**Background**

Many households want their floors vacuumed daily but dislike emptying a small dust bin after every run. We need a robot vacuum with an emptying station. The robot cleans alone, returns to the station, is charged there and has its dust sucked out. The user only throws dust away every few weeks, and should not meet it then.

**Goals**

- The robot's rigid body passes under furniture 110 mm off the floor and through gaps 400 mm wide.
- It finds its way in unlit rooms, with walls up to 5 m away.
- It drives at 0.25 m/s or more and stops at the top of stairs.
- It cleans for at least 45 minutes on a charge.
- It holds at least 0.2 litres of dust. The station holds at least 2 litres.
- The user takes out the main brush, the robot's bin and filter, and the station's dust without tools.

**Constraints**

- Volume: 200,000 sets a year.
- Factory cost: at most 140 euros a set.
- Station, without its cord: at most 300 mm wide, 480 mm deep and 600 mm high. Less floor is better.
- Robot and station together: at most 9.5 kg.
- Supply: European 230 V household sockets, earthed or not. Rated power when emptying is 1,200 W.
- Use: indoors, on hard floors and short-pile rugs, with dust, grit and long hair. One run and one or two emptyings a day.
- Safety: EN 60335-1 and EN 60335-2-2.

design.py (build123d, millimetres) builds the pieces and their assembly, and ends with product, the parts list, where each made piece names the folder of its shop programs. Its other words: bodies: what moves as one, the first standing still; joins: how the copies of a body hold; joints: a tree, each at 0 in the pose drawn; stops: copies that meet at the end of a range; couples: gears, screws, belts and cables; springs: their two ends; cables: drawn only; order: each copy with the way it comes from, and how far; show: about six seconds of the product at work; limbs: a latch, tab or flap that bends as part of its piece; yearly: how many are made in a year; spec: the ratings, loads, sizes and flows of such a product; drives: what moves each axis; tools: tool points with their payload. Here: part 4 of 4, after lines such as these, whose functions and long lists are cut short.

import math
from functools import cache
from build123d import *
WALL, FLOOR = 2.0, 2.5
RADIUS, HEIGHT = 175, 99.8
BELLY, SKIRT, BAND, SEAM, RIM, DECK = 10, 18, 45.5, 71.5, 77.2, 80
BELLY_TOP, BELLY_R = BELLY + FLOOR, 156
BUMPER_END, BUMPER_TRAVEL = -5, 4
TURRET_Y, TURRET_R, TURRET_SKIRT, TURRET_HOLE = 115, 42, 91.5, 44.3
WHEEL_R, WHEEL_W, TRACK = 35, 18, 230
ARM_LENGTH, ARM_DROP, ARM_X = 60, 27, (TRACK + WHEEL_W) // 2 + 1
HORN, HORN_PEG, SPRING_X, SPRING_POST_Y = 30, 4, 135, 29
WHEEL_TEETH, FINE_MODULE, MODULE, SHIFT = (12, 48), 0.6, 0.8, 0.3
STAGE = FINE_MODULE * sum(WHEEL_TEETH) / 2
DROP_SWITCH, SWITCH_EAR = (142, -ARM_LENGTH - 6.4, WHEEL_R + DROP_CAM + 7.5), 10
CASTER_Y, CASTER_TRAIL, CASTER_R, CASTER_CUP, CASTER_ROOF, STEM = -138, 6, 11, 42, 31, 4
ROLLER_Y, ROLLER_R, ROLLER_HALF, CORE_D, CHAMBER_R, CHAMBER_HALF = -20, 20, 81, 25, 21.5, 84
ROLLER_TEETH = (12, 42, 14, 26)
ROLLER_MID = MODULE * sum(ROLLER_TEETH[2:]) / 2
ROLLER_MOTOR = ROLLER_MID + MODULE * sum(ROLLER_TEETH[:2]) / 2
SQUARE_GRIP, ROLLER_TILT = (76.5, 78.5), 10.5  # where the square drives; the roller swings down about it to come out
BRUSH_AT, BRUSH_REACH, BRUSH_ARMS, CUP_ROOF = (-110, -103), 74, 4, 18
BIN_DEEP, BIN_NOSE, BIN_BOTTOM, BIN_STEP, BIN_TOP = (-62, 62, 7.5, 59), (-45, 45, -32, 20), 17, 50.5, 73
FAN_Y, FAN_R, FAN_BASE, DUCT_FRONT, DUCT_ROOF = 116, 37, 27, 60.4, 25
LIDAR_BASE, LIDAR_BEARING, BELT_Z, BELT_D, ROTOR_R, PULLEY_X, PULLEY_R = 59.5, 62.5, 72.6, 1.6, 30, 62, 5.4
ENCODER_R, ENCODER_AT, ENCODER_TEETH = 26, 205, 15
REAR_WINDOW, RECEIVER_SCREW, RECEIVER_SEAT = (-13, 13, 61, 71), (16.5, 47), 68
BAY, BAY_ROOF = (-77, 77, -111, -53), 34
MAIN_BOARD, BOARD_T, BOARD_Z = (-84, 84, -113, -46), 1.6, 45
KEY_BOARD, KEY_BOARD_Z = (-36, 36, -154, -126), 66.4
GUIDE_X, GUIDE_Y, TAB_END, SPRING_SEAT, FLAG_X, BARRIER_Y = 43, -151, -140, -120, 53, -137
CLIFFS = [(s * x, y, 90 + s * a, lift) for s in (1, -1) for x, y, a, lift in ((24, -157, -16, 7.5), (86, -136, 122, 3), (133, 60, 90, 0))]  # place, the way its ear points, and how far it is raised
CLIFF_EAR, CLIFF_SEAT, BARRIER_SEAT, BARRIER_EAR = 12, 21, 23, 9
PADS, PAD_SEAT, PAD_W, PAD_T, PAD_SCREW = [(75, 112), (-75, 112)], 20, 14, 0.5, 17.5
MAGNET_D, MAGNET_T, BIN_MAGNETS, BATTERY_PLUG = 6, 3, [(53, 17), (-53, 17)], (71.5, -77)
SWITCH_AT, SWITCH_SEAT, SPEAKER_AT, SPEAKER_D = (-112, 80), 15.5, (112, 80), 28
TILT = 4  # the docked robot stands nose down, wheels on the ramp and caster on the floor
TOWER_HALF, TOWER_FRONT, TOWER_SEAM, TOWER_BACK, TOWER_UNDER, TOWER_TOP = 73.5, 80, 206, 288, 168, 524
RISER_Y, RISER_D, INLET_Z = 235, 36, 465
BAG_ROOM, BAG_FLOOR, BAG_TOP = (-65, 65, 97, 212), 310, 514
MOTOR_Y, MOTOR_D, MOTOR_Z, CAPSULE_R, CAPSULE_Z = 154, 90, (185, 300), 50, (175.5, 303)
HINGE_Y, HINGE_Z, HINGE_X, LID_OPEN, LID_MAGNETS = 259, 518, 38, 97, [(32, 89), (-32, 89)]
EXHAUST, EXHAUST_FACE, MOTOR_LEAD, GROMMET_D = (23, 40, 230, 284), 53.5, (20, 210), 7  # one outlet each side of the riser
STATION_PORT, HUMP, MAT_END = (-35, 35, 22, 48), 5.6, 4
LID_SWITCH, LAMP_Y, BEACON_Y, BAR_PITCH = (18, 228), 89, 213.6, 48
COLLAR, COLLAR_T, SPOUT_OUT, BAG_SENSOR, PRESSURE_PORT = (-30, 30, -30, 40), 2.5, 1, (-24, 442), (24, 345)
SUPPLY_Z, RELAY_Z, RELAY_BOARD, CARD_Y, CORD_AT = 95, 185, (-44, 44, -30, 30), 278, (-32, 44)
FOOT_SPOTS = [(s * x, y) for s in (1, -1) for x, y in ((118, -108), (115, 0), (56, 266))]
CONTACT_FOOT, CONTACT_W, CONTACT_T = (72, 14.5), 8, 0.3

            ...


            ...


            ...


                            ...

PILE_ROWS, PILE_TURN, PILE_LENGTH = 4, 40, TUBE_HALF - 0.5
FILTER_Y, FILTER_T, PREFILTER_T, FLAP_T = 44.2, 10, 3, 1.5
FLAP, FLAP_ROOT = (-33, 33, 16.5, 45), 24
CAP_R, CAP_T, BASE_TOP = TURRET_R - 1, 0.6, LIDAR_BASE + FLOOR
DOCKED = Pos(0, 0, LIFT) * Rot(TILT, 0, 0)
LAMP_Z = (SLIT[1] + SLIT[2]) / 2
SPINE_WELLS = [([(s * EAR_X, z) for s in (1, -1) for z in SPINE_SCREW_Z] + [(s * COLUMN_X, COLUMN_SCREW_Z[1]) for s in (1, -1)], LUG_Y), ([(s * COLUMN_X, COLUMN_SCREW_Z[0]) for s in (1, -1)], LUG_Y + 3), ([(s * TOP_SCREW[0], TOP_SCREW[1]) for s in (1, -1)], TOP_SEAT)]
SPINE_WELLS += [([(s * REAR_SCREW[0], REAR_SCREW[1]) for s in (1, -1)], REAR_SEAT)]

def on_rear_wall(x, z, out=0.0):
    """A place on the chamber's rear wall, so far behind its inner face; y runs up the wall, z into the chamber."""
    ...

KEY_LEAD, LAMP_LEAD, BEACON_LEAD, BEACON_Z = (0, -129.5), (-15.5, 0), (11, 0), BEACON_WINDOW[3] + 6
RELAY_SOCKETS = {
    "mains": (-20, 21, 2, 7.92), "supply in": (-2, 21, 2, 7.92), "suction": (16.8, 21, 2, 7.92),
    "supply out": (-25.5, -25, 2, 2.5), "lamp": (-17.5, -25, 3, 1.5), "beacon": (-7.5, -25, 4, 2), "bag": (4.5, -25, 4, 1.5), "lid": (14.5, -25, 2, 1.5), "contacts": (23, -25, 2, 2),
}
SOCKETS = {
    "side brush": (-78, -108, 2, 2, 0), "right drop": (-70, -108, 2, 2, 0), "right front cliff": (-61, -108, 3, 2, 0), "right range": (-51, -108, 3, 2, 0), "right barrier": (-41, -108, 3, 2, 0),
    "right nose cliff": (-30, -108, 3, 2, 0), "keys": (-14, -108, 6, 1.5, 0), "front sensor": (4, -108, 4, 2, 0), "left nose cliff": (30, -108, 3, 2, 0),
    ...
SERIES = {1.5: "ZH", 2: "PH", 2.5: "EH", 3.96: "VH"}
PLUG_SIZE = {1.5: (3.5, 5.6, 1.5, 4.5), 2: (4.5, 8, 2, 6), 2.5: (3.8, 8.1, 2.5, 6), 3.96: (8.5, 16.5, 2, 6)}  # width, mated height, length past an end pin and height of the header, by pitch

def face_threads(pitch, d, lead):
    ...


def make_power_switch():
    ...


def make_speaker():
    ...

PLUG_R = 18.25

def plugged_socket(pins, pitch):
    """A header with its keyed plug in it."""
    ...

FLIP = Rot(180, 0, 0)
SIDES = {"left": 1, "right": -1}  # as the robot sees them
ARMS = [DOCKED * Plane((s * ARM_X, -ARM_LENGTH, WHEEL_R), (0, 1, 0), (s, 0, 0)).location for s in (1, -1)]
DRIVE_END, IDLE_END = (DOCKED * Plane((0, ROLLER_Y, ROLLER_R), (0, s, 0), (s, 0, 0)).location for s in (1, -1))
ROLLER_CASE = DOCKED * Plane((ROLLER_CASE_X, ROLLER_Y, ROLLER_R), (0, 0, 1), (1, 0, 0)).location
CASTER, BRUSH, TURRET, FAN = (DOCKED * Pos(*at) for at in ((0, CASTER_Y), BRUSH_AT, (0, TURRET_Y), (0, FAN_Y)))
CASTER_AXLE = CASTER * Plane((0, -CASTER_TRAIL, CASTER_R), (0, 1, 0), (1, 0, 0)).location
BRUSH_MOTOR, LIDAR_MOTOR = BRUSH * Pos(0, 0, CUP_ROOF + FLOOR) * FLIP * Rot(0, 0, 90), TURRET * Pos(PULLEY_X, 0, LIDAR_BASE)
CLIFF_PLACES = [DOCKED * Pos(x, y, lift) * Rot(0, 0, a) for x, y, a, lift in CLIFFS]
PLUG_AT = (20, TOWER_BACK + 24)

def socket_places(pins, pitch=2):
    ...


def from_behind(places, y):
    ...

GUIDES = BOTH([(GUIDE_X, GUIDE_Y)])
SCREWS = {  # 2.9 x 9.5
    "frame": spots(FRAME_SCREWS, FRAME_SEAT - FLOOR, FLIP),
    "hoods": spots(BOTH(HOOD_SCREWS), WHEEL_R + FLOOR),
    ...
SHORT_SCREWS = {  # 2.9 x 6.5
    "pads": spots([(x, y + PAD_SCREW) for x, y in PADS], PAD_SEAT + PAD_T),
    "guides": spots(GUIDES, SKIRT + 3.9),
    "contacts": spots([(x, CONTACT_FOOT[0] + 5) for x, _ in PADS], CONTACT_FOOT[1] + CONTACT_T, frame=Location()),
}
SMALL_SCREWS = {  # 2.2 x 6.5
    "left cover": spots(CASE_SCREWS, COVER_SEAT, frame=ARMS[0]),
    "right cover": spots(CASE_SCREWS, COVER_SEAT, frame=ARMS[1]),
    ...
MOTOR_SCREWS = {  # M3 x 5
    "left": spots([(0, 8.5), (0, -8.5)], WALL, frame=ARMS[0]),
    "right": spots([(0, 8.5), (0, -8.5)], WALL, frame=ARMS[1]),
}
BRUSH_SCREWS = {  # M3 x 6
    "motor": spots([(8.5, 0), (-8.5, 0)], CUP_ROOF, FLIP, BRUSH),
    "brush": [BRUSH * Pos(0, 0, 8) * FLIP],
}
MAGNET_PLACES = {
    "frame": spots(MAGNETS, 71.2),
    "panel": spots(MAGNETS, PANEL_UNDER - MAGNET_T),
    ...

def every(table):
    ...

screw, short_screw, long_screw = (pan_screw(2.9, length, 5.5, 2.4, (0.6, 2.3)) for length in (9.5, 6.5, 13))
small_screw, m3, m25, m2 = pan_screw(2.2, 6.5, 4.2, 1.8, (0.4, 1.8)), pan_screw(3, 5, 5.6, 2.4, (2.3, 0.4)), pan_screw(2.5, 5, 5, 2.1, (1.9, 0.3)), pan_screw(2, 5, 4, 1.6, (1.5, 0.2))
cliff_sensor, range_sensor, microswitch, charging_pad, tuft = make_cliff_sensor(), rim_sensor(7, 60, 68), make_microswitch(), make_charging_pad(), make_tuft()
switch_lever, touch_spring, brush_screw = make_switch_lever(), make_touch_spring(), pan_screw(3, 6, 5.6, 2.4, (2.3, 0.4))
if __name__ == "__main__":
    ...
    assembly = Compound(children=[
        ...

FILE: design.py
        *[place * plugged_socket(3, 2) for place in socket_places(3)],  # PH3 socket
        *[place * plugged_socket(4, 2) for place in socket_places(4)],  # PH4 socket
        *[place * plugged_socket(6, 2) for place in socket_places(6)],  # PH6 socket
        *[place * plugged_socket(2, 3.96) for place in socket_places(2, 3.96)],  # VH2 socket
        *[place * plugged_socket(3, 3.96) for place in socket_places(3, 3.96)],  # VH3 socket
        *[place * cliff_sensor for place in CLIFF_PLACES],  # Cliff sensor
        *[DOCKED * Pos(x, y - 10, BELLY) * charging_pad for x, y in PADS],  # Charging pad
        DOCKED * Pos(*SWITCH_AT, SWITCH_SEAT) * FLIP * make_power_switch(),  # Power switch-1
        DOCKED * Pos(*SPEAKER_AT, BELLY_TOP) * make_speaker(),  # Speaker-1
        *[place * screw for place in every(SCREWS)],  # Screw
        *[place * short_screw for place in every(SHORT_SCREWS)],  # Short screw
        *[place * long_screw for place in from_behind(SPINE_WELLS[1][0], SPINE_WELLS[1][1] + FLOOR)],  # Long screw
        *[place * small_screw for place in every(SMALL_SCREWS)],  # Small screw
        *[place * m3 for place in every(MOTOR_SCREWS)],  # Motor screw
        *[place * brush_screw for place in every(BRUSH_SCREWS)],  # Brush screw
    ])


# ================================================================ the product
WHITE, BLUE, GREY, BLACK, DARK, IVORY = "#f1f1f3 plastic", "#aec3d8 plastic", "#c3c5c8 plastic", "#17181b plastic", "#0a0b0f plastic", "#e9e6da plastic"
RUBBER, FOAM = "black rubber", "#2a2a2c foam"


def made(material, finish, *names, **more):
    return {name: {"folder": name.lower().replace(" ", "_"), "material": material, "finish": finish, **more} for name in names}


def bought(what, *names, **more):
    return {name: {"bought": what, **more} for name in names}


def unit(what, fixed, moving, grams, finish="zinc steel", **more):
    return {**bought(what, fixed, grams=grams[0], finish=finish, material="steel", **more), **bought(what, moving, grams=grams[1], finish="steel", material="steel")}


def copies(name, *numbers):
    return [f"{name}-{k}" for k in numbers]


def named(name, table):
    """The copies' names for each row of a table of places."""
    count = iter(range(1, 1000))
    return {key: [f"{name}-{next(count)}" for _ in places] for key, places in table.items()}


def at(place, *point):
    return [round(v, 3) for v in (place * Pos(*point)).position]


def way(place, *direction):
    return [round(v, 5) for v in (place * Pos(*direction)).position - place.position]


def hinge(name, on, moves, place, **more):
    return {"name": name, "type": "hinge", "on": on, "moves": moves, "at": at(place, 0, 0, 0), "axis": way(place, 0, 0, 1), **more}


def put(names, direction=(0, 0, 1), travel=30, **more):
    return {"put": [names] if isinstance(names, str) else names, "from": list(direction), "travel": travel, **more}


def group(name, *steps):
    return {"group": name, "steps": [{"put": [steps[0]] if isinstance(steps[0], str) else steps[0]}, *steps[1:]]}


S, SHORT, SMALL, M3 = named("Screw", SCREWS), named("Short screw", SHORT_SCREWS), named("Small screw", SMALL_SCREWS), named("Motor screw", MOTOR_SCREWS)
MAGNET, BRUSH_M3 = named("Magnet", MAGNET_PLACES), named("Brush screw", BRUSH_SCREWS)
SOCKET_KINDS = {f"{SERIES[pitch]}{pins}": (pins, pitch) for _, _, pins, pitch, _ in SOCKETS.values()}
TUFTS, PILES, CLIFF_SENSORS = ["Tuft-1", *copies("Bent tuft", *range(1, BRUSH_ARMS))], copies("Roller pile", *range(1, 2 * PILE_ROWS + 1)), copies("Cliff sensor", *range(1, len(CLIFFS) + 1))
SOCKET_COPIES = [f"{kind} socket-{k + 1}" for kind, size in SOCKET_KINDS.items() for k in range(len(socket_places(*size)))]
UP, DOWN, AHEAD, ASTERN = way(DOCKED, 0, 0, 1), way(DOCKED, 0, 0, -1), way(DOCKED, 0, -1, 0), way(DOCKED, 0, 1, 0)
LEFT, RIGHT, TOP, BOTTOM, FRONT, BACK = [1, 0, 0], [-1, 0, 0], [0, 0, 1], [0, 0, -1], [0, -1, 0], [0, 1, 0]
AWAY = {"dock.slide": 420}
WHEEL_STEP = WHEEL_TEETH[1] / WHEEL_TEETH[0]

pieces = {
    **made("ABS", WHITE, "Front panel", "Rear panel", "Bumper", "Riser", "Elbow"),
    **made("ABS", BLUE, "Bumper band", "Bumper rim", "Station lid"),
    **made("PC-ABS V0", WHITE, "Chassis", "Battery cover", "Base", "Bottom plate", "Tower shell", "Spine", "Exhaust grille"),
    **made("PC-ABS V0", BLUE, "Top frame"),
    **made("PC-ABS V0", GREY, "Column front", "Bag chamber", "Lid well"),
    **made("ABS", GREY, "Turret guard", "Left wheel hood", "Right wheel hood", "Wheel", "Roller housing", "Roller tube", "Drive plug", "Idle plug", "Roller cap", "Roller gear case", "Roller gear cover", "Roller guard", "Fan duct", "Filter grid", "Bag holder"),
    **made("ABS", BLACK, "Lidar base", "Lidar rotor", "Lidar hood", "Beacon hood"),
    **made("PC", DARK, "Front window", "Left window", "Right window", "Rear window", "Beacon window"),
    **made("PC", "#d5dade plastic", "Light strip", "Light guide"),
    **made("ABS", "clear", "Bin", "Bin lid"),
    **made("PBT-GF30 V0", BLACK, "Front capsule", "Rear capsule"),
    **made("PA6-GF30", "#4a4c50 plastic", "Left gear case", "Right gear case", "Gear cover"),
    **made("acetal (POM)", IVORY, "First gear", "Axle gear", "Roller cluster", "Caster fork", "Bumper keeper"),
    **made("PA6", "#d9d2b8 plastic", "Wheel pinion", "Second gear", "Roller pinion", "Roller gear"),
    **made("PA6", BLACK, "Caster wheel"),
    **made("PA6", GREY, "Side brush"),
    **made("rubber NR", RUBBER, "Tyre", "Ramp mat", "Track strip", "Foot"),
    **made("rubber EPDM", RUBBER, "Port flap", "Port seal", "Guard lip", "Outlet boot", "Upper mount", "Lower mount"),
    # Soft polyurethane foam, 2.5 kPa at a quarter's squeeze; the seals have a closed skin, the two filters are open-celled
    **made("foam", FOAM, "Exhaust seal", "Lid gasket", "Motor filter", "Prefilter", "Throat seal", "Bin seal", "Filter seal", "Filter gasket", "Fan ring"),
    **made("felt", "#5d6f86 felt", "Roller pile"),
    **made("cold-heading steel C10C", "zinc steel", "Axle", "Caster stem"),
    **made("spring steel", "steel", "Arm spring", "Bumper spring"),
    **made("stainless steel 420", "stainless steel", "Hair cutter"),
    **made("brass C260", "nickel", "Charging pad"),
    **made("phosphor bronze", "nickel", "Contact", flexible=True),
    **made("brass C360", "brass", "Lidar pulley"),
    **made("aluminium 5052-H32", "aluminium", "Turret cap"),
    **made("FR4", "green", "Main board", "Key board", "Relay board", "Lamp board", "Beacon board"),
    **unit("DC motor 370, 24 V 6 W, knurled shaft, with Hall encoder", "Wheel motor", "Wheel rotor", (62, 4), threads=face_threads(17, 3, 0.5)),
    **unit("DC motor 385, 24 V 15 W, knurled shaft, with thermal protector", "Roller motor", "Roller rotor", (82, 1.5), threads=face_threads(16, 2.5, 0.45)),
    **unit("DC motor 300, 5 V 0.5 W", "Lidar motor", "Lidar motor rotor", (22, 0.6), threads=face_threads(16, 2, 0.4)),
    **unit("DC gear motor 25 mm, 34:1, 24 V 3 W, with tapped hexagon output and thermal protector", "Brush motor", "Brush shaft", (80, 8), threads=face_threads(17, 3, 0.5)),
    **unit("brushless fan motor in its scroll, with driver, 24 V 35 W", "Fan", "Fan impeller", (150, 20), WHITE),
    **unit("suction motor 230 V 1200 W, a blower with its fan wheel and thermal cut-out", "Suction motor", "Suction rotor", (1190, 60)),
    **bought("Li-ion battery pack 6S 18650, 21.9 V 2.8 Ah, 10 A, with protection board and thermistor", "Battery", grams=350, finish="#e8591c plastic", material="plastic"),
    **bought("charging power supply 230 V to 25.2 V, current limited at 1.2 A, class II, open frame, with fuse", "Supply", grams=110, finish="#2f6b45 plastic", material="FR4"),
    **bought("laser range finder core 5 V, 6 m, with turning coil and light link", "Range finder", grams=32, finish=BLACK, material="plastic"),
    **bought("wireless power coil 5 V with light link", "Lidar coil", grams=8, finish="copper", material="copper"),
    **bought("round belt 1.6 mm, polyurethane", "Lidar belt", grams=0.6, finish=RUBBER, material="rubber"),
    **bought("infrared cliff sensor 3.3 V", "Cliff sensor", grams=4, finish=BLACK, material="PC"),
    **bought("infrared range sensor 3.3 V", "Range sensor", grams=2, finish=BLACK, material="PC"),
    **bought("infrared obstacle sensor bar with beacon receiver, 3.3 V", "Front sensor", grams=9, finish=BLACK, material="PC"),
    **bought("infrared beacon receiver sensor pair, 38 kHz, 3.3 V", "Beacon receiver", grams=2, finish=BLACK, material="PC"),
    **bought("slotted light barrier sensor 3.3 V", "Light barrier", "Lidar encoder", grams=1, finish=BLACK, material="PC"),
    **bought("infrared reflex sensor 5 V", "Bag sensor", grams=0.6, finish=BLACK, material="PC"),
    **bought("gauge pressure sensor 5 V, 0 to -40 kPa", "Pressure sensor", grams=0.8, finish=BLACK, material="PC"),
    **bought("microswitch 30 V 0.1 A with leaf lever and mounting ear", "Microswitch", grams=1, finish=BLACK, material="plastic"),
    **bought("microswitch 30 V 0.1 A with leaf lever and mounting ear", "Switch lever", grams=0.1, finish="stainless steel", material="stainless steel", flexible=True),
    **bought("conical touch-key spring 12 x 11, with solder foot", "Touch spring", grams=0.3, finish="nickel", material="steel", flexible=True),
    **bought("panel connector pair, 3 pins, 10 A, keyed and latched", "Battery plug", grams=2, finish=IVORY, material="PA6"),
    **bought("speaker 28 mm, 8 ohm 1 W", "Speaker", grams=6, finish=BLACK, material="ABS"),
    **bought("pleated fine filter 112 x 51 x 10", "Fine filter", grams=22, finish=WHITE, material="paper"),
    **bought("pleated exhaust filter 95 x 73 x 12, with foam rim", "Exhaust filter", grams=26, finish=WHITE, material="paper"),
    **bought("nonwoven dust bag 2.5 l with collar and rubber ring", "Bag", grams=40, finish="white fabric", material="fabric"),
    **bought("knurled pin 2 x 12", "Hinge pin", grams=0.3, finish="steel", material="steel"),
    **bought("knurled pin 3 x 20", "Caster pin", grams=1.1, finish="steel", material="steel"),
    **bought("nylon bristle tuft", "Tuft", "Bent tuft", grams=0.4, finish="#b4b4b2 plastic", material="PA6", flexible=True),
    **bought("cord strain relief bushing, 12 mm hole", "Cord bushing", grams=1.5, finish=BLACK, material="PA6"),
    **bought("rubber sealing grommet for two cores, 7 mm hole", "Lead grommet", grams=0.4, finish=RUBBER, material="rubber"),
    **bought("mains plug CEE 7/17, 250 V 16 A, moulded on its cord", "Mains plug", grams=130, finish=WHITE, material="PVC"),
    **{f"{kind} socket": {"bought": f"JST {kind[:2]} connector, {kind[2]} pins, header and plug", "grams": 0.5, "finish": IVORY, "material": "PA6"} for kind in SOCKET_KINDS},
    **{f"{size} {which} ring": {"bought": f"BEARING {size}"} for size in (686, 688, 6805) for which in ("inner", "outer")},
    # The machine screws come with a locking patch on their threads
    **{name: {"bought": what} for name, what in {
        "Screw": "TAPPING 2.9x9.5", "Short screw": "TAPPING 2.9x6.5", "Long screw": "TAPPING 2.9x13", "Small screw": "TAPPING 2.2x6.5", "Motor screw": "ISO7045 M3x5", "Brush screw": "ISO7045 M3x6", "Roller motor screw": "ISO7045 M2.5x5",
        "Lidar motor screw": "ISO7045 M2x5", "Guide washer": "ISO7089 M4", "Magnet": "MAGNET 6x3", "Gear pin": "ISO2338 2x18", "Cluster pin": "ISO2338 2x12",
        "Caster clip": "DIN6799 3.2", "Power switch": "SWITCH rocker"}.items()},
}
pieces["Brush shaft"]["threads"] = [{"male": False, "d": 3, "pitch": 0.5, "from": [0, 0, CUP_ROOF + FLOOR - 10], "to": [0, 0, 4.5]}]

bodies = {
    "station": ["Base-1"],
    "suction rotor": ["Suction rotor-1"],
    "station lid": ["Station lid-1", *MAGNET["station lid"]],
    "robot": [f"{name}-1" for name in ("Chassis", "Top frame", "Rear panel", "Left wheel hood", "Right wheel hood", "Roller housing", "Roller cap", "Roller gear case", "Roller gear cover", "688 outer ring", "Cluster pin", "Roller motor", "Roller guard", "Guard lip",
                                       "Hair cutter", "Brush motor", "Throat seal", "Bin seal", "Filter seal", "Fan duct", "Fan ring", "Fan", "Outlet boot", "Lidar base", "Lidar coil", "6805 outer ring", "Lidar motor", "Lidar belt", "Turret guard", "Turret cap",
                                       "Battery", "Battery plug", "Battery cover", "Main board", "Key board", "Power switch", "Speaker", "Rear window", "Lidar encoder", "Beacon receiver")]
    + [copy for name in ("Bumper spring", "Guide washer", "Bumper keeper", "Light barrier", "Arm spring", "Microswitch", "Switch lever", "Touch spring", "Roller motor screw", "Lidar motor screw", "Charging pad") for copy in copies(name, 1, 2)]
    + MAGNET["frame"] + CLIFF_SENSORS + ["686 outer ring-5"] + SOCKET_COPIES + BRUSH_M3["motor"] + SHORT["pads"] + SHORT["guides"]
    + [copy for key in ("frame", "hoods", "roller", "cliffs", "keepers", "lidar", "fan", "battery", "board") for copy in S[key]] + [copy for key in ("left drop", "right drop", "barriers", "keys", "panel", "guard", "receiver") for copy in SMALL[key]],
    "bumper": ["Bumper-1", "Bumper band-1", "Bumper rim-1", "Front window-1", "Left window-1", "Right window-1", "Front sensor-1", *copies("Range sensor", 1, 2, 3)],
    "front panel": ["Front panel-1", "Light strip-1", *MAGNET["panel"]],
    "bin": ["Bin-1", "Port flap-1", *MAGNET["bin"]],
    "filter": ["Fine filter-1", "Prefilter-1", "Filter gasket-1"],
    "bin lid": ["Bin lid-1", *MAGNET["bin lid"]],
    "caster": ["Caster fork-1", "Caster stem-1", "Caster clip-1", "Caster pin-1"],
    "caster wheel": ["Caster wheel-1"],
    "roller": ["Roller tube-1", *PILES, "Drive plug-1", "Idle plug-1", "Roller gear-1", "688 inner ring-1", "686 inner ring-5"],
    "roller cluster": ["Roller cluster-1"],
    "roller rotor": ["Roller rotor-1", "Roller pinion-1"],
    "side brush": ["Brush shaft-1", "Side brush-1", *TUFTS, *BRUSH_M3["brush"]],
    "fan": ["Fan impeller-1"],
    "lidar": ["Lidar rotor-1", "Lidar hood-1", "Range finder-1", "6805 inner ring-1", *SMALL["finder"]],
    "lidar motor": ["Lidar motor rotor-1", "Lidar pulley-1"],
}

joins = [
    *([a + "-1", b + "-1", "weld"] for a, b in (("Bumper band", "Bumper"), ("Bumper rim", "Bumper band"), ("Fan duct", "Chassis"), ("Roller gear cover", "Roller gear case"))),  # ultrasonic; their energy directors are left off
    *([a + "-1", b + "-1", "glue"] for a, b in (
        ("Ramp mat", "Base"), ("Port seal", "Base"), ("Beacon window", "Column front"), ("Light guide", "Tower shell"), ("Lid gasket", "Bag chamber"), ("Elbow", "Bag chamber"), ("Riser", "Base"),
        ("Light strip", "Front panel"), ("Front window", "Bumper band"), ("Left window", "Bumper band"), ("Right window", "Bumper band"), ("Front sensor", "Front window"), ("Range sensor", "Left window"),
        ("Rear window", "Top frame"), ("Lidar encoder", "Lidar base"), ("Beacon hood", "Beacon window"), ("Lid well", "Bag chamber"), ("Bag holder", "Bag chamber"), ("Bag sensor", "Bag chamber"), ("Pressure sensor", "Bag chamber"),
        ("Drive plug", "Roller tube"), ("Idle plug", "Roller tube"), ("Guard lip", "Roller guard"), ("Hair cutter", "Roller guard"), ("Port flap", "Bin"), ("Prefilter", "Fine filter"), ("Filter gasket", "Fine filter"),
        ("Throat seal", "Roller housing"), ("Bin seal", "Chassis"), ("Filter seal", "Fan duct"), ("Fan ring", "Fan duct"), ("Lidar hood", "Lidar rotor"), ("Lidar coil", "Lidar base"), ("Turret cap", "Turret guard"), ("Speaker", "Chassis"),
        ("688 outer ring", "Roller gear case"), ("6805 outer ring", "Lidar base"), ("6805 inner ring", "Lidar rotor"), ("Lidar pulley", "Lidar motor rotor"), ("Elbow", "Riser"))),
    # Glued bearings sit in epoxy, which takes up the scatter of their moulded seats.
    *([a + "-1", b + "-1", "press"] for a, b in (
        ("Bag", "Elbow"), ("Filter grid", "Bag chamber"), ("Lead grommet", "Rear capsule"), ("Outlet boot", "Fan"), ("Caster stem", "Caster fork"), ("Caster pin", "Caster fork"), ("688 inner ring", "Roller gear"), ("Cluster pin", "Roller gear case"),
        ("Roller pinion", "Roller rotor"), ("Upper mount", "Suction motor"), ("Lower mount", "Suction motor"))),
    *([a + "-1", b + "-1", "snap"] for a, b in (("Roller guard", "Roller housing"), ("Power switch", "Chassis"), ("Battery plug", "Chassis"), ("Cord bushing", "Spine"), ("Caster clip", "Caster stem"))),
    ["686 outer ring-5", "Roller cap-1", "glue"], ["686 inner ring-5", "Idle plug-1", "press"],
    *([copy, "Bag chamber-1", "press"] for copy in copies("Hinge pin", 1, 2)),
    *([copy, "Right window-1", "glue"] for copy in copies("Range sensor", 2, 3)),
    *([f"Foot-{k}", "Base-1" if y < -28 else "Bottom plate-1", "glue"] for k, (_, y) in enumerate(FOOT_SPOTS, 1)),
    *([copy, holder + "-1", "glue"] for magnets, holder in zip(MAGNET.values(), ("Top frame", "Front panel", "Bin", "Bin lid", "Bag chamber", "Station lid")) for copy in magnets),
    *([copy, holder + "-1", "glue"] for holder, held in (("Side brush", TUFTS), ("Roller tube", PILES), ("Ramp mat", copies("Track strip", 1, 2)), ("Rear capsule", copies("Exhaust seal", 1, 2))) for copy in held),
    *([copy, "Main board-1", "solder"] for copy in SOCKET_COPIES),
    *([copy, "Key board-1", "solder"] for copy in copies("Touch spring", 1, 2)),
]

joints = [
    {"name": "dock", "type": "turn-slide", "on": "station", "moves": "robot", "at": at(CASTER_AXLE, 0, 0, 0), "axis": FRONT, "about": RIGHT, "range": {"slide": [0, AWAY["dock.slide"]], "turn": [-1, TILT]}, "loose": True},
    hinge("suction", "station", "suction rotor", Pos(0, MOTOR_Y, MOTOR_Z[0] + 40)),
    hinge("station lid", "station", "station lid", Plane((0, HINGE_Y, HINGE_Z), z_dir=RIGHT).location, range=[0, LID_OPEN]),  # magnets keep it shut; open, it leans on its stop past centre
    # Struck off centre, the bumper swings about the far post and trips one barrier only
    {"name": "bumper", "type": "slide", "on": "robot", "moves": "bumper", "at": at(DOCKED, 0, GUIDE_Y, SKIRT + 1.5), "axis": ASTERN, "range": [0, BUMPER_TRAVEL]},
    # Magnets hold the front panel and the bin lid, the panel holds the bin, and wedges hold the filter; all lift off by hand
    {"name": "front panel", "type": "slide", "on": "robot", "moves": "front panel", "at": at(DOCKED, 0, -40, DECK), "axis": UP, "range": [0, 150], "loose": True},
    {"name": "bin", "type": "slide", "on": "robot", "moves": "bin", "at": at(DOCKED, 0, 25, 45), "axis": UP, "range": [0, 70], "loose": True, "after": {"front panel": 150}},
    {"name": "bin lid", "type": "slide", "on": "bin", "moves": "bin lid", "at": at(DOCKED, 0, 25, BIN_TOP), "axis": UP, "range": [0, 70], "loose": True, "after": {"front panel": 150}},
    {"name": "filter", "type": "slide", "on": "bin", "moves": "filter", "at": at(DOCKED, 0, FILTER_Y + 5, 45), "axis": UP, "range": [0, 55], "loose": True, "after": {"front panel": 150, "bin lid": 70}},
    hinge("caster", "robot", "caster", CASTER * Pos(0, 0, CASTER_ROOF + 5), after=AWAY),
    hinge("caster wheel", "caster", "caster wheel", CASTER_AXLE),
    hinge("roller", "robot", "roller", DRIVE_END),
    hinge("roller cluster", "robot", "roller cluster", ROLLER_CASE * Pos(ROLLER_MID, 0, 6)),
    hinge("roller rotor", "robot", "roller rotor", ROLLER_CASE * Pos(ROLLER_MOTOR, 0)),
    hinge("side brush", "robot", "side brush", BRUSH * Pos(0, 0, CUP_ROOF + 5)),
    hinge("fan", "robot", "fan", FAN * Pos(0, 0, 46)),
    hinge("lidar", "robot", "lidar", TURRET * Pos(0, 0, LIDAR_BEARING + 3.5)),
    hinge("lidar motor", "robot", "lidar motor", LIDAR_MOTOR),
]
couples = [
    {"follows": "roller cluster", "drive": "roller", "ratio": -ROLLER_TEETH[3] / ROLLER_TEETH[2], "between": ["Roller cluster-1", "Roller gear-1"]},
    {"follows": "roller rotor", "drive": "roller cluster", "ratio": -ROLLER_TEETH[1] / ROLLER_TEETH[0], "between": ["Roller pinion-1", "Roller cluster-1"]},
    {"follows": "lidar motor", "drive": "lidar", "between": ["Lidar pulley-1", "Lidar rotor-1"], "belt": "Lidar belt-1"},
]
stops = [{"joint": "bumper", "at": end, "between": ["Bumper-1", "Chassis-1"]} for end in (0, BUMPER_TRAVEL)]
stops += [{"joint": "bumper", "at": BUMPER_TRAVEL, "between": ["Bumper rim-1", "Top frame-1"]}]
stops += [{"joint": "station lid", "at": end, "between": ["Station lid-1", stop]} for end, stop in ((0, "Bag chamber-1"), (LID_OPEN, "Lid well-1"))]
springs = [{"copy": f"Bumper spring-{k}", "from": ["bumper", at(DOCKED, x, TAB_END, SKIRT + 1.55)], "to": ["robot", at(DOCKED, x, SPRING_SEAT, SKIRT + 1.55)]} for k, (x, _) in enumerate(GUIDES, 1)]
drives = [
    {"joint": "roller", "by": ["Roller motor-1", "Roller rotor-1"], "rated": 0.06, "peak": 0.25, "speed": 7800},
    {"joint": "side brush", "by": ["Brush motor-1", "Brush shaft-1"], "rated": 0.04, "peak": 0.15, "speed": 1080},
    {"joint": "lidar", "by": ["Lidar motor-1", "Lidar motor rotor-1"], "rated": 0.003, "peak": 0.008, "speed": 3600},
    {"joint": "fan", "by": ["Fan-1", "Fan impeller-1"], "rated": 0.015, "peak": 0.03, "speed": 96000},
    {"joint": "suction", "by": ["Suction motor-1", "Suction rotor-1"], "rated": 0.2, "peak": 0.5, "speed": 210000},
]
arm_steps = []
for k, (side, s) in enumerate(SIDES.items(), 1):
    arm, case, hood, out, back = ARMS[k - 1], f"{side.title()} gear case-1", f"{side.title()} wheel hood-1", [s, 0, 0], [-s, 0, 0]
    inner, outer, pins = (copies(name, 2 * k - 1, 2 * k) for name in ("686 inner ring", "686 outer ring", "Gear pin"))
    bodies |= {
        f"{side} arm": [case, f"Gear cover-{k}", f"Wheel motor-{k}", *outer, *pins, *M3[side], *SMALL[f"{side} cover"]],
        f"{side} wheel": [f"Wheel-{k}", f"Tyre-{k}", f"Axle-{k}", f"Axle gear-{k}", *inner],
        f"{side} second gear": [f"Second gear-{k}"], f"{side} first gear": [f"First gear-{k}"], f"{side} rotor": [f"Wheel rotor-{k}", f"Wheel pinion-{k}"],
    }
    joins += [[copy, case, "press"] for copy in outer + pins] + [[copy, f"Axle-{k}", "press"] for copy in (*inner, f"Wheel-{k}", f"Axle gear-{k}")] + [[f"Wheel pinion-{k}", f"Wheel rotor-{k}", "press"], [f"Tyre-{k}", f"Wheel-{k}", "glue"]]
    axis_at = lambda y, x=ARM_X: Plane((s * x, y, WHEEL_R), z_dir=LEFT).location
    joints += [{**hinge(f"{side} arm", "robot", f"{side} arm", DOCKED * axis_at(-ARM_LENGTH), range=[0, ARM_DROP], after={**AWAY, "side brush": 45}, lifted=True), "axis": RIGHT}]
    joints += [hinge(f"{side} {name}", f"{side} arm", f"{side} {name}", DOCKED * axis_at(x - ARM_LENGTH, ARM_X + z)) for name, x, z in (("wheel", ARM_LENGTH, 0), ("second gear", 2 * STAGE, 10), ("first gear", STAGE, 6), ("rotor", 0, 0))]
    couples += [{"follows": f"{side} {follows}", "drive": f"{side} {drive}", "ratio": -WHEEL_STEP, "between": [f"{a}-{k}", f"{b}-{k}"]}
                for follows, drive, a, b in (("second gear", "wheel", "Second gear", "Axle gear"), ("first gear", "second gear", "First gear", "Second gear"), ("rotor", "first gear", "Wheel pinion", "First gear"))]
    stops += [{"joint": f"{side} arm", "at": end, "between": [case, hood]} for end in (0, ARM_DROP)]
    springs += [{"copy": f"Arm spring-{k}", "from": [f"{side} arm", at(DOCKED, s * SPRING_X, HORN_PEG / 2 - ARM_LENGTH, WHEEL_R + HORN)], "to": ["robot", at(DOCKED, s * SPRING_X, SPRING_POST_Y - HORN_PEG / 2, WHEEL_R + HORN)]}]
    drives += [{"joint": f"{side} wheel", "by": [f"Wheel motor-{k}", f"Wheel rotor-{k}"], "rated": 0.2, "peak": 0.7, "speed": 522}]
    arm_steps += [
        group(f"{side} axle", f"Axle gear-{k}", put(f"Axle-{k}", out, 40)),
        group(f"{side} wheel", f"Wheel-{k}", put(f"Tyre-{k}", out, 22)),
        # A tube through the empty seat backs the first bearing's inner ring while the axle goes in; the second is then pressed by both its rings, against an anvil under the axle's head.
        group(f"{side} arm", case, put([inner[1], outer[1]], out, 16), put(pins, out, 20), put([f"Wheel motor-{k}", f"Wheel rotor-{k}"], back, 40), put(M3[side], out, 20),
              put(f"Wheel pinion-{k}", out, 20), put(f"First gear-{k}", out, 20), put(f"Second gear-{k}", out, 20), put(f"@{side} axle", out, 40), put([inner[0], outer[0]], back, 20), put(f"@{side} wheel", back, 25), put(f"Gear cover-{k}", out, 10), put(SMALL[f"{side} cover"], out, 10)),
        group(f"{side} hood", hood, put([f"Microswitch-{k}", f"Switch lever-{k}"], DOWN, 30), put(SMALL[f"{side} drop"], DOWN, 30)),
    ]

order = [
    *arm_steps,
    group("caster", "Caster fork-1", put("Caster stem-1", DOWN, 40), put("Caster wheel-1", DOWN, 25), put("Caster pin-1", LEFT, 32)),
    group("roller end", "Roller cap-1", put(["686 inner ring-5", "686 outer ring-5"], LEFT, 8)),
    group("roller", "Roller tube-1", put(PILES, LEFT, 165), put("Drive plug-1", LEFT, 15), put("Idle plug-1", RIGHT, 15), put("@roller end", RIGHT, 10)),
    group("roller drive", "Roller gear case-1", put(["688 inner ring-1", "688 outer ring-1"], RIGHT, 8), put("Cluster pin-1", LEFT, 16), put(["Roller motor-1", "Roller rotor-1"], RIGHT, 15), put(copies("Roller motor screw", 1, 2), LEFT, 16),
          put("Roller pinion-1", LEFT, 8), put("Roller gear-1", LEFT, 28), put("Roller cluster-1", LEFT, 14), put("Roller gear cover-1", LEFT, 5)),
    group("roller unit", "Roller housing-1", put("Throat seal-1", UP, 5), put("@roller drive", LEFT, 50)),
    group("guard", "Roller guard-1", put("Hair cutter-1", UP, 20), put("Guard lip-1", DOWN, 5)),
    group("brush", "Side brush-1", put(TUFTS, UP, 8)),
    group("duct", "Fan duct-1", put("Filter seal-1", AHEAD, 5), put("Fan ring-1", UP, 5)),
    group("fan", ["Fan-1", "Fan impeller-1"], put("Outlet boot-1", ASTERN, 10)),
    group("lidar head", "Lidar rotor-1", put("Range finder-1", UP, 15), put(SMALL["finder"], UP, 15), put("Lidar hood-1", UP, 25)),
    group("turret guard", "Turret guard-1", put("Turret cap-1", UP, 5)),
    group("lidar", "Lidar base-1", put(["Lidar coil-1", "Lidar encoder-1", "Beacon receiver-1"], UP, 35), put(SMALL["receiver"], UP, 15), put(["6805 inner ring-1", "6805 outer ring-1"], UP, 35), put(["Lidar motor-1", "Lidar motor rotor-1"], DOWN, 20), put(copies("Lidar motor screw", 1, 2), UP, 20),
          put("Lidar pulley-1", UP, 12), put("@lidar head", UP, 35), {"put": ["Lidar belt-1"], "in_place": "wound"}, put("@turret guard", UP, 10), put(SMALL["guard"], DOWN, 40)),
    group("bumper", "Bumper-1", put("Bumper band-1", UP, 10), put(["Front window-1"], ASTERN, 10), put("Left window-1", UP, 25), put("Right window-1", UP, 25), put(["Front sensor-1", *copies("Range sensor", 1, 2, 3)], UP, 25),
          put("Bumper rim-1", UP, 6), put(copies("Bumper spring", 1, 2), ASTERN, 16)),
    group("main board", "Main board-1", put(SOCKET_COPIES, UP, 6)),
    group("keys", "Key board-1", put(copies("Touch spring", 1, 2), UP, 5)),
    group("top", "Top frame-1", put("Rear window-1", ASTERN, 8), put(MAGNET["frame"], UP, 10), put("Rear panel-1", UP, 12), put(SMALL["panel"], DOWN, 12), put("@keys", DOWN, 15), put(SMALL["keys"], DOWN, 12)),
    group("filter", "Fine filter-1", put("Prefilter-1", AHEAD, 5), put("Filter gasket-1", ASTERN, 6)),
    group("bin lid", "Bin lid-1", put(MAGNET["bin lid"], DOWN, 10)),
    group("bin", "Bin-1", put("Port flap-1", DOWN, 5), put(MAGNET["bin"], UP, 10), put("@filter", UP, 60), put("@bin lid", UP, 12)),
    group("front panel", "Front panel-1", put(MAGNET["panel"], DOWN, 6), put("Light strip-1", DOWN, 6)),
    group("suction motor", ["Suction motor-1", "Suction rotor-1"], put("Upper mount-1", TOP, 15), put("Lower mount-1", BOTTOM, 12)),
    group("station lid", "Station lid-1", put(MAGNET["station lid"], BOTTOM, 10)),
    group("chamber", "Bag chamber-1", put(MAGNET["deck"], TOP, 10), put(["Elbow-1", "Bag sensor-1", "Pressure sensor-1"], BACK, 15), {"put": ["Lid well-1"], "path": [[0, 0, -3], [0, 45, 0]]}, put("Lid gasket-1", TOP, 5), put(["Microswitch-3", "Switch lever-3"], TOP, 10), put(SMALL["lid switch"], TOP, 12),
          {"put": ["Bag holder-1"], "path": [[0, -10, 0], [0, 0, 90]]}, put("Motor filter-1", TOP, 210), put("Filter grid-1", TOP, 210), put("Bag-1", way(on_rear_wall(0, INLET_Z), 0, 1, 0), 200),
          put("@station lid", TOP, 15), put("Hinge pin-1", LEFT, 15), put("Hinge pin-2", RIGHT, 15)),
    group("core", "Front capsule-1", put("@suction motor", BACK, 60), put("Rear capsule-1", BACK, 60), put(S["capsule"], BACK, 60), put(["Lead grommet-1", *copies("Exhaust seal", 1, 2)], BACK, 10), put("@chamber", TOP, 15), put(S["chamber"], BOTTOM, 140)),
    group("tower", "Tower shell-1", put("Light guide-1", BACK, 130), put("Lamp board-1", BACK, 130), put(SMALL["lamp"], BACK, 130), put("@core", BACK, 130), put(S["shell"], BACK, 130)),
    group("column", "Column front-1", put("Beacon window-1", BACK, 15), put("Beacon hood-1", BACK, 15), put("Beacon board-1", BACK, 15), put(SMALL["beacon"], BACK, 15)),
    group("spine", "Spine-1", put(["Supply-1", "Relay board-1"], FRONT, 85), put(S["cards"], FRONT, 85), put("Cord bushing-1", BACK, 12), put("Exhaust filter-1", BACK, 15), put("Exhaust grille-1", BACK, 5), put(S["grille"], BACK, 12)),
    group("station", "Base-1", put("Bottom plate-1", BOTTOM, 10), put(S["plate"], BOTTOM, 12), put(copies("Foot", *range(1, 7)), BOTTOM, 5), put(["Ramp mat-1", "Port seal-1", *copies("Contact", 1, 2)], TOP, 30), put(SHORT["contacts"], TOP, 30),
          put(copies("Track strip", 1, 2), TOP, 10), put("@column", TOP, 30), put("Riser-1", TOP, 20), put("@tower", TOP, 20), put("@spine", BACK, 90), put(S["spine"] + copies("Long screw", 1, 2), BACK, 80), put("Mains plug-1", BACK, 20)),
    {"put": ["Chassis-1"]}, put([*copies("Charging pad", 1, 2), *CLIFF_SENSORS, "Speaker-1", "Bin seal-1"], UP, 60), put(SHORT["pads"] + S["cliffs"], UP, 60), put("Power switch-1", DOWN, 25), put("Battery plug-1", DOWN, 35), put("@duct", UP, 60),
    put("@roller unit", UP, 70), put(S["roller"], UP, 60), put("@caster", DOWN, 40), put("Caster clip-1", RIGHT, 8), put(["Brush motor-1", "Brush shaft-1"], UP, 60), put(BRUSH_M3["motor"], DOWN, 15),

    put(["@left arm", "@right arm"], UP, 80), put(copies("Arm spring", 1, 2), UP, 15), put(["@left hood", "@right hood"], UP, 45), put(S["hoods"], UP, 45), put("@fan", UP, 50), put(S["fan"], UP, 45),
    put("@lidar", UP, 30), put(S["lidar"], UP, 45), put("@bumper", UP, 65), put([copy for name in ("Guide washer", "Bumper keeper", "Light barrier") for copy in copies(name, 1, 2)], UP, 60), put(SHORT["guides"] + S["keepers"] + SMALL["barriers"], UP, 60),
    put("@main board", UP, 35), put(S["board"], UP, 35), put("@top", UP, 60), put(S["frame"], DOWN, 65), put("Battery-1", DOWN, 30), put("Battery cover-1", DOWN, 10), put(S["battery"], DOWN, 15),
    # The roller goes in as its user puts it in: on to the square at a slant, then swung up into the housing.
    {"put": ["@roller"], "turn": {"at": at(DOCKED, sum(SQUARE_GRIP) / 2, ROLLER_Y, ROLLER_R), "axis": AHEAD, "angle": ROLLER_TILT}, "path": [way(DOCKED, -7 * cos(ROLLER_TILT), 0, -7 * sin(ROLLER_TILT)), way(DOCKED, 0, 0, -45)]}, put("@guard", DOWN, 25),
    put("@brush", DOWN, 15), put(BRUSH_M3["brush"], DOWN, 10), put("@bin", UP, 70), put("@front panel", UP, 10),
    {"put": ["@station"], "path": [[0, 0, -15], [0, 450, 0]]},
]


def wires(d, cores, corners, frame=DOCKED, body="robot", end=None, beside=(1, 0, 0)):
    """Cores side by side along straight runs with rounded corners; their last points may lie on another body."""
    points = [Vector(*corner) for corner in corners]
    runs = [b - a for a, b in zip(points, points[1:])]
    turns = [0, *(tan(a.get_angle(b) / 2) for a, b in zip(runs, runs[1:])), 0]
    room = [run.length / (a + b) for run, a, b in zip(runs, turns, turns[1:])]
    backs = [0, *(turn * min(6 * d, a, b) for turn, a, b in zip(turns[1:], room, room[1:])), 0]
    marks, side = [], Vector(*beside)
    for k, (start, run, a, b) in enumerate(zip(points, runs, backs, backs[1:])):
        side = side.rotate(Axis((0, 0, 0), runs[k - 1].cross(run)), runs[k - 1].get_angle(run)) if k else side
        marks += [(start + run.normalized() * mark, run.normalized(), side) for mark in ([a, run.length - b] if run.length - a - b > 1 else [a if b else run.length])]
    bodies = [body] * (len(marks) - 1) + [end or body]
    return [{"d": d, "finish": finish, "through": [[on, at(frame, *(point + side * d * (k - (len(cores) - 1) / 2))), way(frame, *heading)] for on, (point, heading, side) in zip(bodies, marks)]} for k, finish in enumerate(cores)]


def lead(socket, d, cores, height, *corners, end=None):
    """From a plug on the main board, up to a height, and on."""
    x, y, _, pitch, turn = SOCKETS[socket]
    return wires(d, cores, [(x, y, BOARD_Z + BOARD_T + PLUG_SIZE[pitch][1]), (x, y, height), *corners], end=end, beside=(*polar(1, turn), 0))


def station_lead(socket, d, cores, out, *corners):
    """From a header on the relay board, out to y = out, and on."""
    x, z, _, pitch = RELAY_SOCKETS[socket]
    return wires(d, cores, [(x, CARD_Y - BOARD_T - (PLUG_SIZE[pitch][3] if pitch in PLUG_SIZE else 9), RELAY_Z + z), (x, out, RELAY_Z + z), *corners], Location(), "station")


RED, SLATE = "#b3261e plastic", "#6b6f76 plastic"
PAIR, TRIPLE, FLAT, MAINS = [RED, BLACK], [RED, WHITE, BLACK], [SLATE], ["brown plastic", "blue plastic"]
FOUR, SIX = PAIR + [WHITE, SLATE], PAIR + [WHITE, SLATE] * 2
# Rails. Robot: battery 21.9 V, 3.4 A rated and 6.6 A peak, through 10 A plugs, the T8 fuse and the power switch; 5 V, 1.5 A from the step-down converter; 3.3 V, 0.4 A from the regulator.
#   Station: 230 V, 5.2 A through the ceramic T6.3 fuse in the live core (class II, no earth); 25.2 V, 1.2 A from the supply; 5 V, 0.1 A from the regulator.
# Wheel motors (1 A peak) and their encoders: a DRV8871 and two interrupt inputs each, leads "left wheel" and "right wheel". Shorting the motor brakes it.
# Roller motor (2 A) and side brush motor (0.6 A): a DRV8870 each, leads "roller" and "side brush"; the controller reads a shunt under each, and stops a jammed brush within a second. Fan (1.6 A): its own driver, lead "fan" with speed signal.
# Lidar motor (0.1 A): a MOSFET on 5 V, lead "lidar motor"; its speed and the head's bearing come by lead "lidar encoder". Range finder: through the coil and light link, lead "lidar".
# Cliff, range and wall sensors: analogue inputs; obstacle bar: I2C; beacon receivers, bumper light barriers, wheel-drop switches and touch keys: digital inputs; each on the lead of its name.
# The power switch cuts every drive. The charging pads, leads "pads", reach the battery through a MOSFET and a shunt: the controller, which the pads also feed, pulses a flat pack, charges only from 0 to 45 degrees C, and stops at 0.14 A.
# Suction motor (5.2 A): a 16 A relay, lead "suction"; the lid switch breaks its coil's circuit, lead "lid". It stays off with no bag, and stops when the bag is full or the duct blocked, leads "bag".
# Contacts (1 A): a MOSFET, which closes when a divider on the main board loads them, leads "contacts". Leads "lamp" and "beacon": 5 V; the beacon's left, right and wide lamps each send their own code.
VALLEY, ENCODER_LEAD = (BAY[2] + BAY[3]) / 2 + 9.4, polar(ENCODER_R, ENCODER_AT, (0, TURRET_Y))  # the valley lies between two cells
harness = [
    lead("battery", 1.8, TRIPLE, 70, (90, -72, 70), (90, BATTERY_PLUG[1], 39.8), (BATTERY_PLUG[0] + 3.9, BATTERY_PLUG[1], 39.8)),
    # The pack's lead comes from its far end, so that it is plugged and unplugged with the pack out of its bay.
    wires(1.8, TRIPLE, [(BATTERY_PLUG[0] + 1, VALLEY - 1, BAY_ROOF - 8), (BATTERY_PLUG[0] + 1, VALLEY, 14.5), (-74, VALLEY, 14.5), (-74, VALLEY, 28), (-67, VALLEY, 28)], beside=(0, 1, 0)),
    lead("switch", 1.8, [RED, RED], 70, (30, -43, 70), (-76, -43, 70), (-76, 20, 56), (-97, 50, 56), (*SWITCH_AT, 56), (*SWITCH_AT, SWITCH_SEAT + 17.1)),
    lead("left wheel", 1, SIX, 63, (93, -92, 63), (93, -92, 35), (92.2, -71.4, 35), end="left arm"),
    lead("right wheel", 1, SIX, 63, (-92.5, -82, 63), (-92.5, -82, 35), (-92.2, -71.4, 35), end="right arm"),
    lead("roller", 1.3, PAIR, 66.6, (49.2, -51, 66.6), (49.2, ROLLER_Y - 1.2, 66.6)),
    lead("side brush", 1.1, PAIR, 61, (-93, -112, 61), (-96, -112, 71), (BRUSH_AT[0] + 1.2, -112, 71)),
    lead("fan", 1.2, FOUR, 62, (-66, -36, 62), (-66, 66, 52), (-66, FAN_Y, 48.5), (-21.2, FAN_Y, 48.5)),
    lead("lidar", 0.9, FOUR, 60, (-47, -39, 60), (-69.5, -36, 58), (-69.5, 112, 55.7), (0, TURRET_Y, 55.7), (0, TURRET_Y, BASE_TOP)),
    lead("lidar motor", 1, PAIR, 62.5, (-40, -36, 63.5), (-72, -34, 66), (-72, 120, 55.7), (36, 120, 55.7), (45, TURRET_Y, 46), (PULLEY_X - 9.3, TURRET_Y, 46)),
    lead("lidar encoder", 1.2, FLAT, 60, (-74.5, -36, 57), (-74.5, ENCODER_LEAD[1], 53), (*ENCODER_LEAD, 52), (*ENCODER_LEAD, BASE_TOP)),
    lead("beacon receiver", 1.2, FLAT, 61, (-74.5, -36, 61), (-74.5, 120, 61), (-62, 146, 64), (-11, TURRET_Y + RECEIVER_SCREW[1] + 1, 66)),
    lead("keys", 1.2, FLAT, 60.5, (-14, -62, 60.5), (-4, -62, 60.5), (-4, -118, 60.5), (*KEY_LEAD, 60.5), (*KEY_LEAD, KEY_BOARD_Z)),  # its loop lets it be plugged in with the top frame held aside
    lead("front sensor", 1.2, FLAT, 62, (14, -132, 60), (0, -146, 58), (0, -159.6, 58), end="bumper"),
    lead("wall sensor", 1.2, FLAT, 64, (-98, -42, 64), (-98, 45, 64), (-160, 45, 64), (-166.5, 14, 64), (-164, -12, 64), (-160.2, -35.7, 64), end="bumper"),
    lead("right rear cliff", 1.2, FLAT, 60, (-94, -36, 60), (-94, 42, 60), (-133, 60, 60), (-133, 60, 27)),
    lead("left rear cliff", 1.2, FLAT, 60, (30, -39, 60), (41, -39, 47), (41, -1, 47), (70, -1, 47), (73, 20, 47), (100, 46, 47), (133, 60, 47), (133, 60, 27)),
    lead("speaker", 1, PAIR, 60, (24, -36, 58), (38.5, -36, 47), (38.5, 1.5, 47), (67.5, 1.5, 47), (70, 22, 47), (96, 50, 47), (*SPEAKER_AT, 45), (*SPEAKER_AT, BELLY_TOP + 6)),
    lead("pads", 1.4, [RED], 60, (43.5, -42, 60), (43.5, -38, 47), (43.5, -3.3, 47), (66, -3.3, 47), (68, 20, 44), (70, 80, 36), (*PADS[0], 36), (*PADS[0], BELLY + PAD_T)),
    lead("pads", 1.4, [BLACK], 63, (20, -44.5, 63), (-79, -44.5, 63), (-79, 14, 50), (-70, 50, 46), (-70, 80, 36), (*PADS[1], 36), (*PADS[1], BELLY + PAD_T)),
    *(lead(f"{side} drop", 0.9, PAIR, 67.5, (s * 96, -85, 67.5), (s * DROP_SWITCH[0], -86, 65), (s * DROP_SWITCH[0], -70, 65), (s * DROP_SWITCH[0], -70, DROP_SWITCH[2])) for side, s in SIDES.items()),
    *(lead(f"{side} nose cliff", 1.2, FLAT, 60, (s * 29, -122, 58), (s * 25, -142, 44), (x, y, 44), (x, y, 27 + lift)) for (side, s), (x, y, _, lift) in zip(SIDES.items(), CLIFFS[::3])),
    *(lead(f"{side} front cliff", 1.2, FLAT, 62, (s * 80, -117, 55), (x, y, 44), (x, y, 27 + lift)) for (side, s), (x, y, _, lift) in zip(SIDES.items(), CLIFFS[1::3])),
    *(lead(f"{side} range", 1.2, FLAT, 64, (s * 56, -133, 64), (s * 76, -132, 64), (s * 86, -123, 64), (s * 93.9, -129.2, 64), end="bumper") for side, s in SIDES.items()),
    *(lead(f"{side} barrier", 1.2, FLAT, 60, (s * (FLAG_X - 3.3), -134, 60), (s * (FLAG_X - 3.3), -134, BARRIER_SEAT + 6)) for side, s in SIDES.items()),
    station_lead("mains", 6, [WHITE], 250, (-33, 240, 180), (CORD_AT[0], 246, CORD_AT[1]), (CORD_AT[0], 326, CORD_AT[1]), (CORD_AT[0], 354, 3.2), (70, 354, 3.2), (70, PLUG_AT[1], PLUG_R), (*PLUG_AT, PLUG_R)),  # 1.5 m long, drawn short
    station_lead("supply in", 1.4, MAINS, 256, (-34.8, 256, 130), (-34.8, 256, 88), (-34.8, CARD_Y - 11, 88)),
    station_lead("supply out", 1.3, PAIR, 262, (-25.5, 261, 138), (34, 259, 134), (34, 259, SUPPLY_Z), (34, CARD_Y - 11, SUPPLY_Z)),
    station_lead("suction", 2, MAINS, 256, (25, 249, 208), (25, 232, MOTOR_LEAD[1]), (MOTOR_LEAD[0], 214, MOTOR_LEAD[1]), (MOTOR_LEAD[0], 177, MOTOR_LEAD[1])),
    station_lead("lid", 1, PAIR, 262, (9, 257, 172), (9, 257, 470), (26, 244, 490), (LID_SWITCH[0] - 12, 228, 498), (LID_SWITCH[0] - 12, 228, 517.5), (LID_SWITCH[0] - 6.4, LID_SWITCH[1], 517.5)),
    station_lead("lamp", 1, PAIR, 263, (-11, 257, 172), (-11, 257, 296), (-30, 250, 306.5), (-58, 225, 306.5), (-58, 102, 306.5), (-12, 92, 306.5), (-12, 93.4, 452), (-3.5, 93.6, 463.5), (0, LAMP_Y + BOARD_T, LAMP_Z + LAMP_LEAD[0])),
    station_lead("beacon", 1.2, FLAT, 262, (20, 257, 146), (28, 240, 138), (24, 222, 112), (13, 218, 100), (BEACON_LEAD[0], BEACON_Y + BOARD_T, BEACON_Z)),
    *(station_lead("bag", 1.2, FLAT, 262, (up, 257, 172), (up, 257, z - 30), (x, 250, z - 16), (x, 250, z), at(on_rear_wall(x, z, 3), 0, 0, -4)) for up, (x, z) in ((5, BAG_SENSOR), (6.6, PRESSURE_PORT))),
    *(station_lead("contacts", 1.4, [colour], out, (s * 48, out - 2, height), (s * 48, 242, 110), (s * 48, 242, 5.5), (s * 48, 65.5, 5.5), (s * PADS[0][0], 65.5, 5.5), (s * PADS[0][0], 65.5, 15.5), (s * PADS[0][0], CONTACT_FOOT[0] + 1, 15.5))
      for s, colour, out, height in ((1, RED, 262, 135), (-1, BLACK, 264.5, 128))),
]
cables = [core for cores in harness for core in cores]

ROLL = math.degrees(1 / WHEEL_R)  # wheel degrees for a millimetre
# Leaving, the wheels climb out of their cups and run down the strips, then the tail slides down the skids: distance, tilt and seconds.
WAY_OUT = [(3, -0.25, 0.1), (8, -0.7, 0.1), (100, 1, 0.5), (140, 1.9, 0.3), (170, TILT, 0.2)]


def driving(out, tilt, sweeps, seconds, caster=0):
    """So far out of the station, with the brushes and the lidar so many turns on."""
    turns = {"caster": caster, "roller": 720 * sweeps, "side brush": 360 * sweeps, "lidar": 540 * sweeps, "fan": 1080 * sweeps}
    return {"move": {"dock.slide": out, "dock.turn": tilt, "left wheel": out * ROLL, "right wheel": out * ROLL, "caster wheel": math.degrees(out / CASTER_R), **turns}, "seconds": seconds, "steady": True}


product = {
    "name": "Robot vacuum with emptying station",
    "yearly": 200000,
    "pieces": pieces, "bodies": bodies, "joins": joins, "joints": joints, "couples": couples, "stops": stops, "springs": springs, "drives": drives, "cables": cables, "order": order,
    "limbs": [{"name": "port flap", "of": "Port flap-1", "box": [[FLAP[0] - 1, FLAP_ROOT, -1], [FLAP[1] + 1, FLAP[3] + 1, FLAP_T + 1]], "at": at(DOCKED, 0, FLAP_ROOT, BIN_BOTTOM - FLAP_T), "axis": RIGHT, "range": [0, 55]}],
    "tools": [{"on": "Bin-1", "at": at(DOCKED, 0, 25, 45), "payload_kg": 0.1}],
    "show": [*(driving(out, tilt, out / 200, seconds) for out, tilt, seconds in WAY_OUT), driving(260, TILT, 1.3, 0.4, 180), driving(400, TILT, 2, 0.6, 180), {"move": {"bumper": BUMPER_TRAVEL}, "seconds": 0.2}, {"move": {"bumper": 0}, "seconds": 0.2},
             driving(320, TILT, 2.4, 0.4), *(driving(out, tilt, 4 - out / 200, seconds) for (out, tilt, _), seconds in zip(WAY_OUT[::-1], (0.6, *(step[2] for step in WAY_OUT[:0:-1])))), driving(0, 0, 4, 0.1),
             {"move": {"port flap": 55, "suction": 3600}, "seconds": 0.8}, {"move": {"port flap": 0, "station lid": LID_OPEN}, "seconds": 0.8}, {"move": {"station lid": 0}, "seconds": 0.6}],
    "spec": {"size": [2 * RADIUS, None, TOWER_TOP], "grams": 8400, "volts": 230, "watts": 1200,
             "flows": [{"of": "air", "in": at(DOCKED, 0, 35, HUMP + 2), "out": [0, BAG_ROOM[3] - 20, INLET_Z]}]},  # emptying: from the port to the bag
}
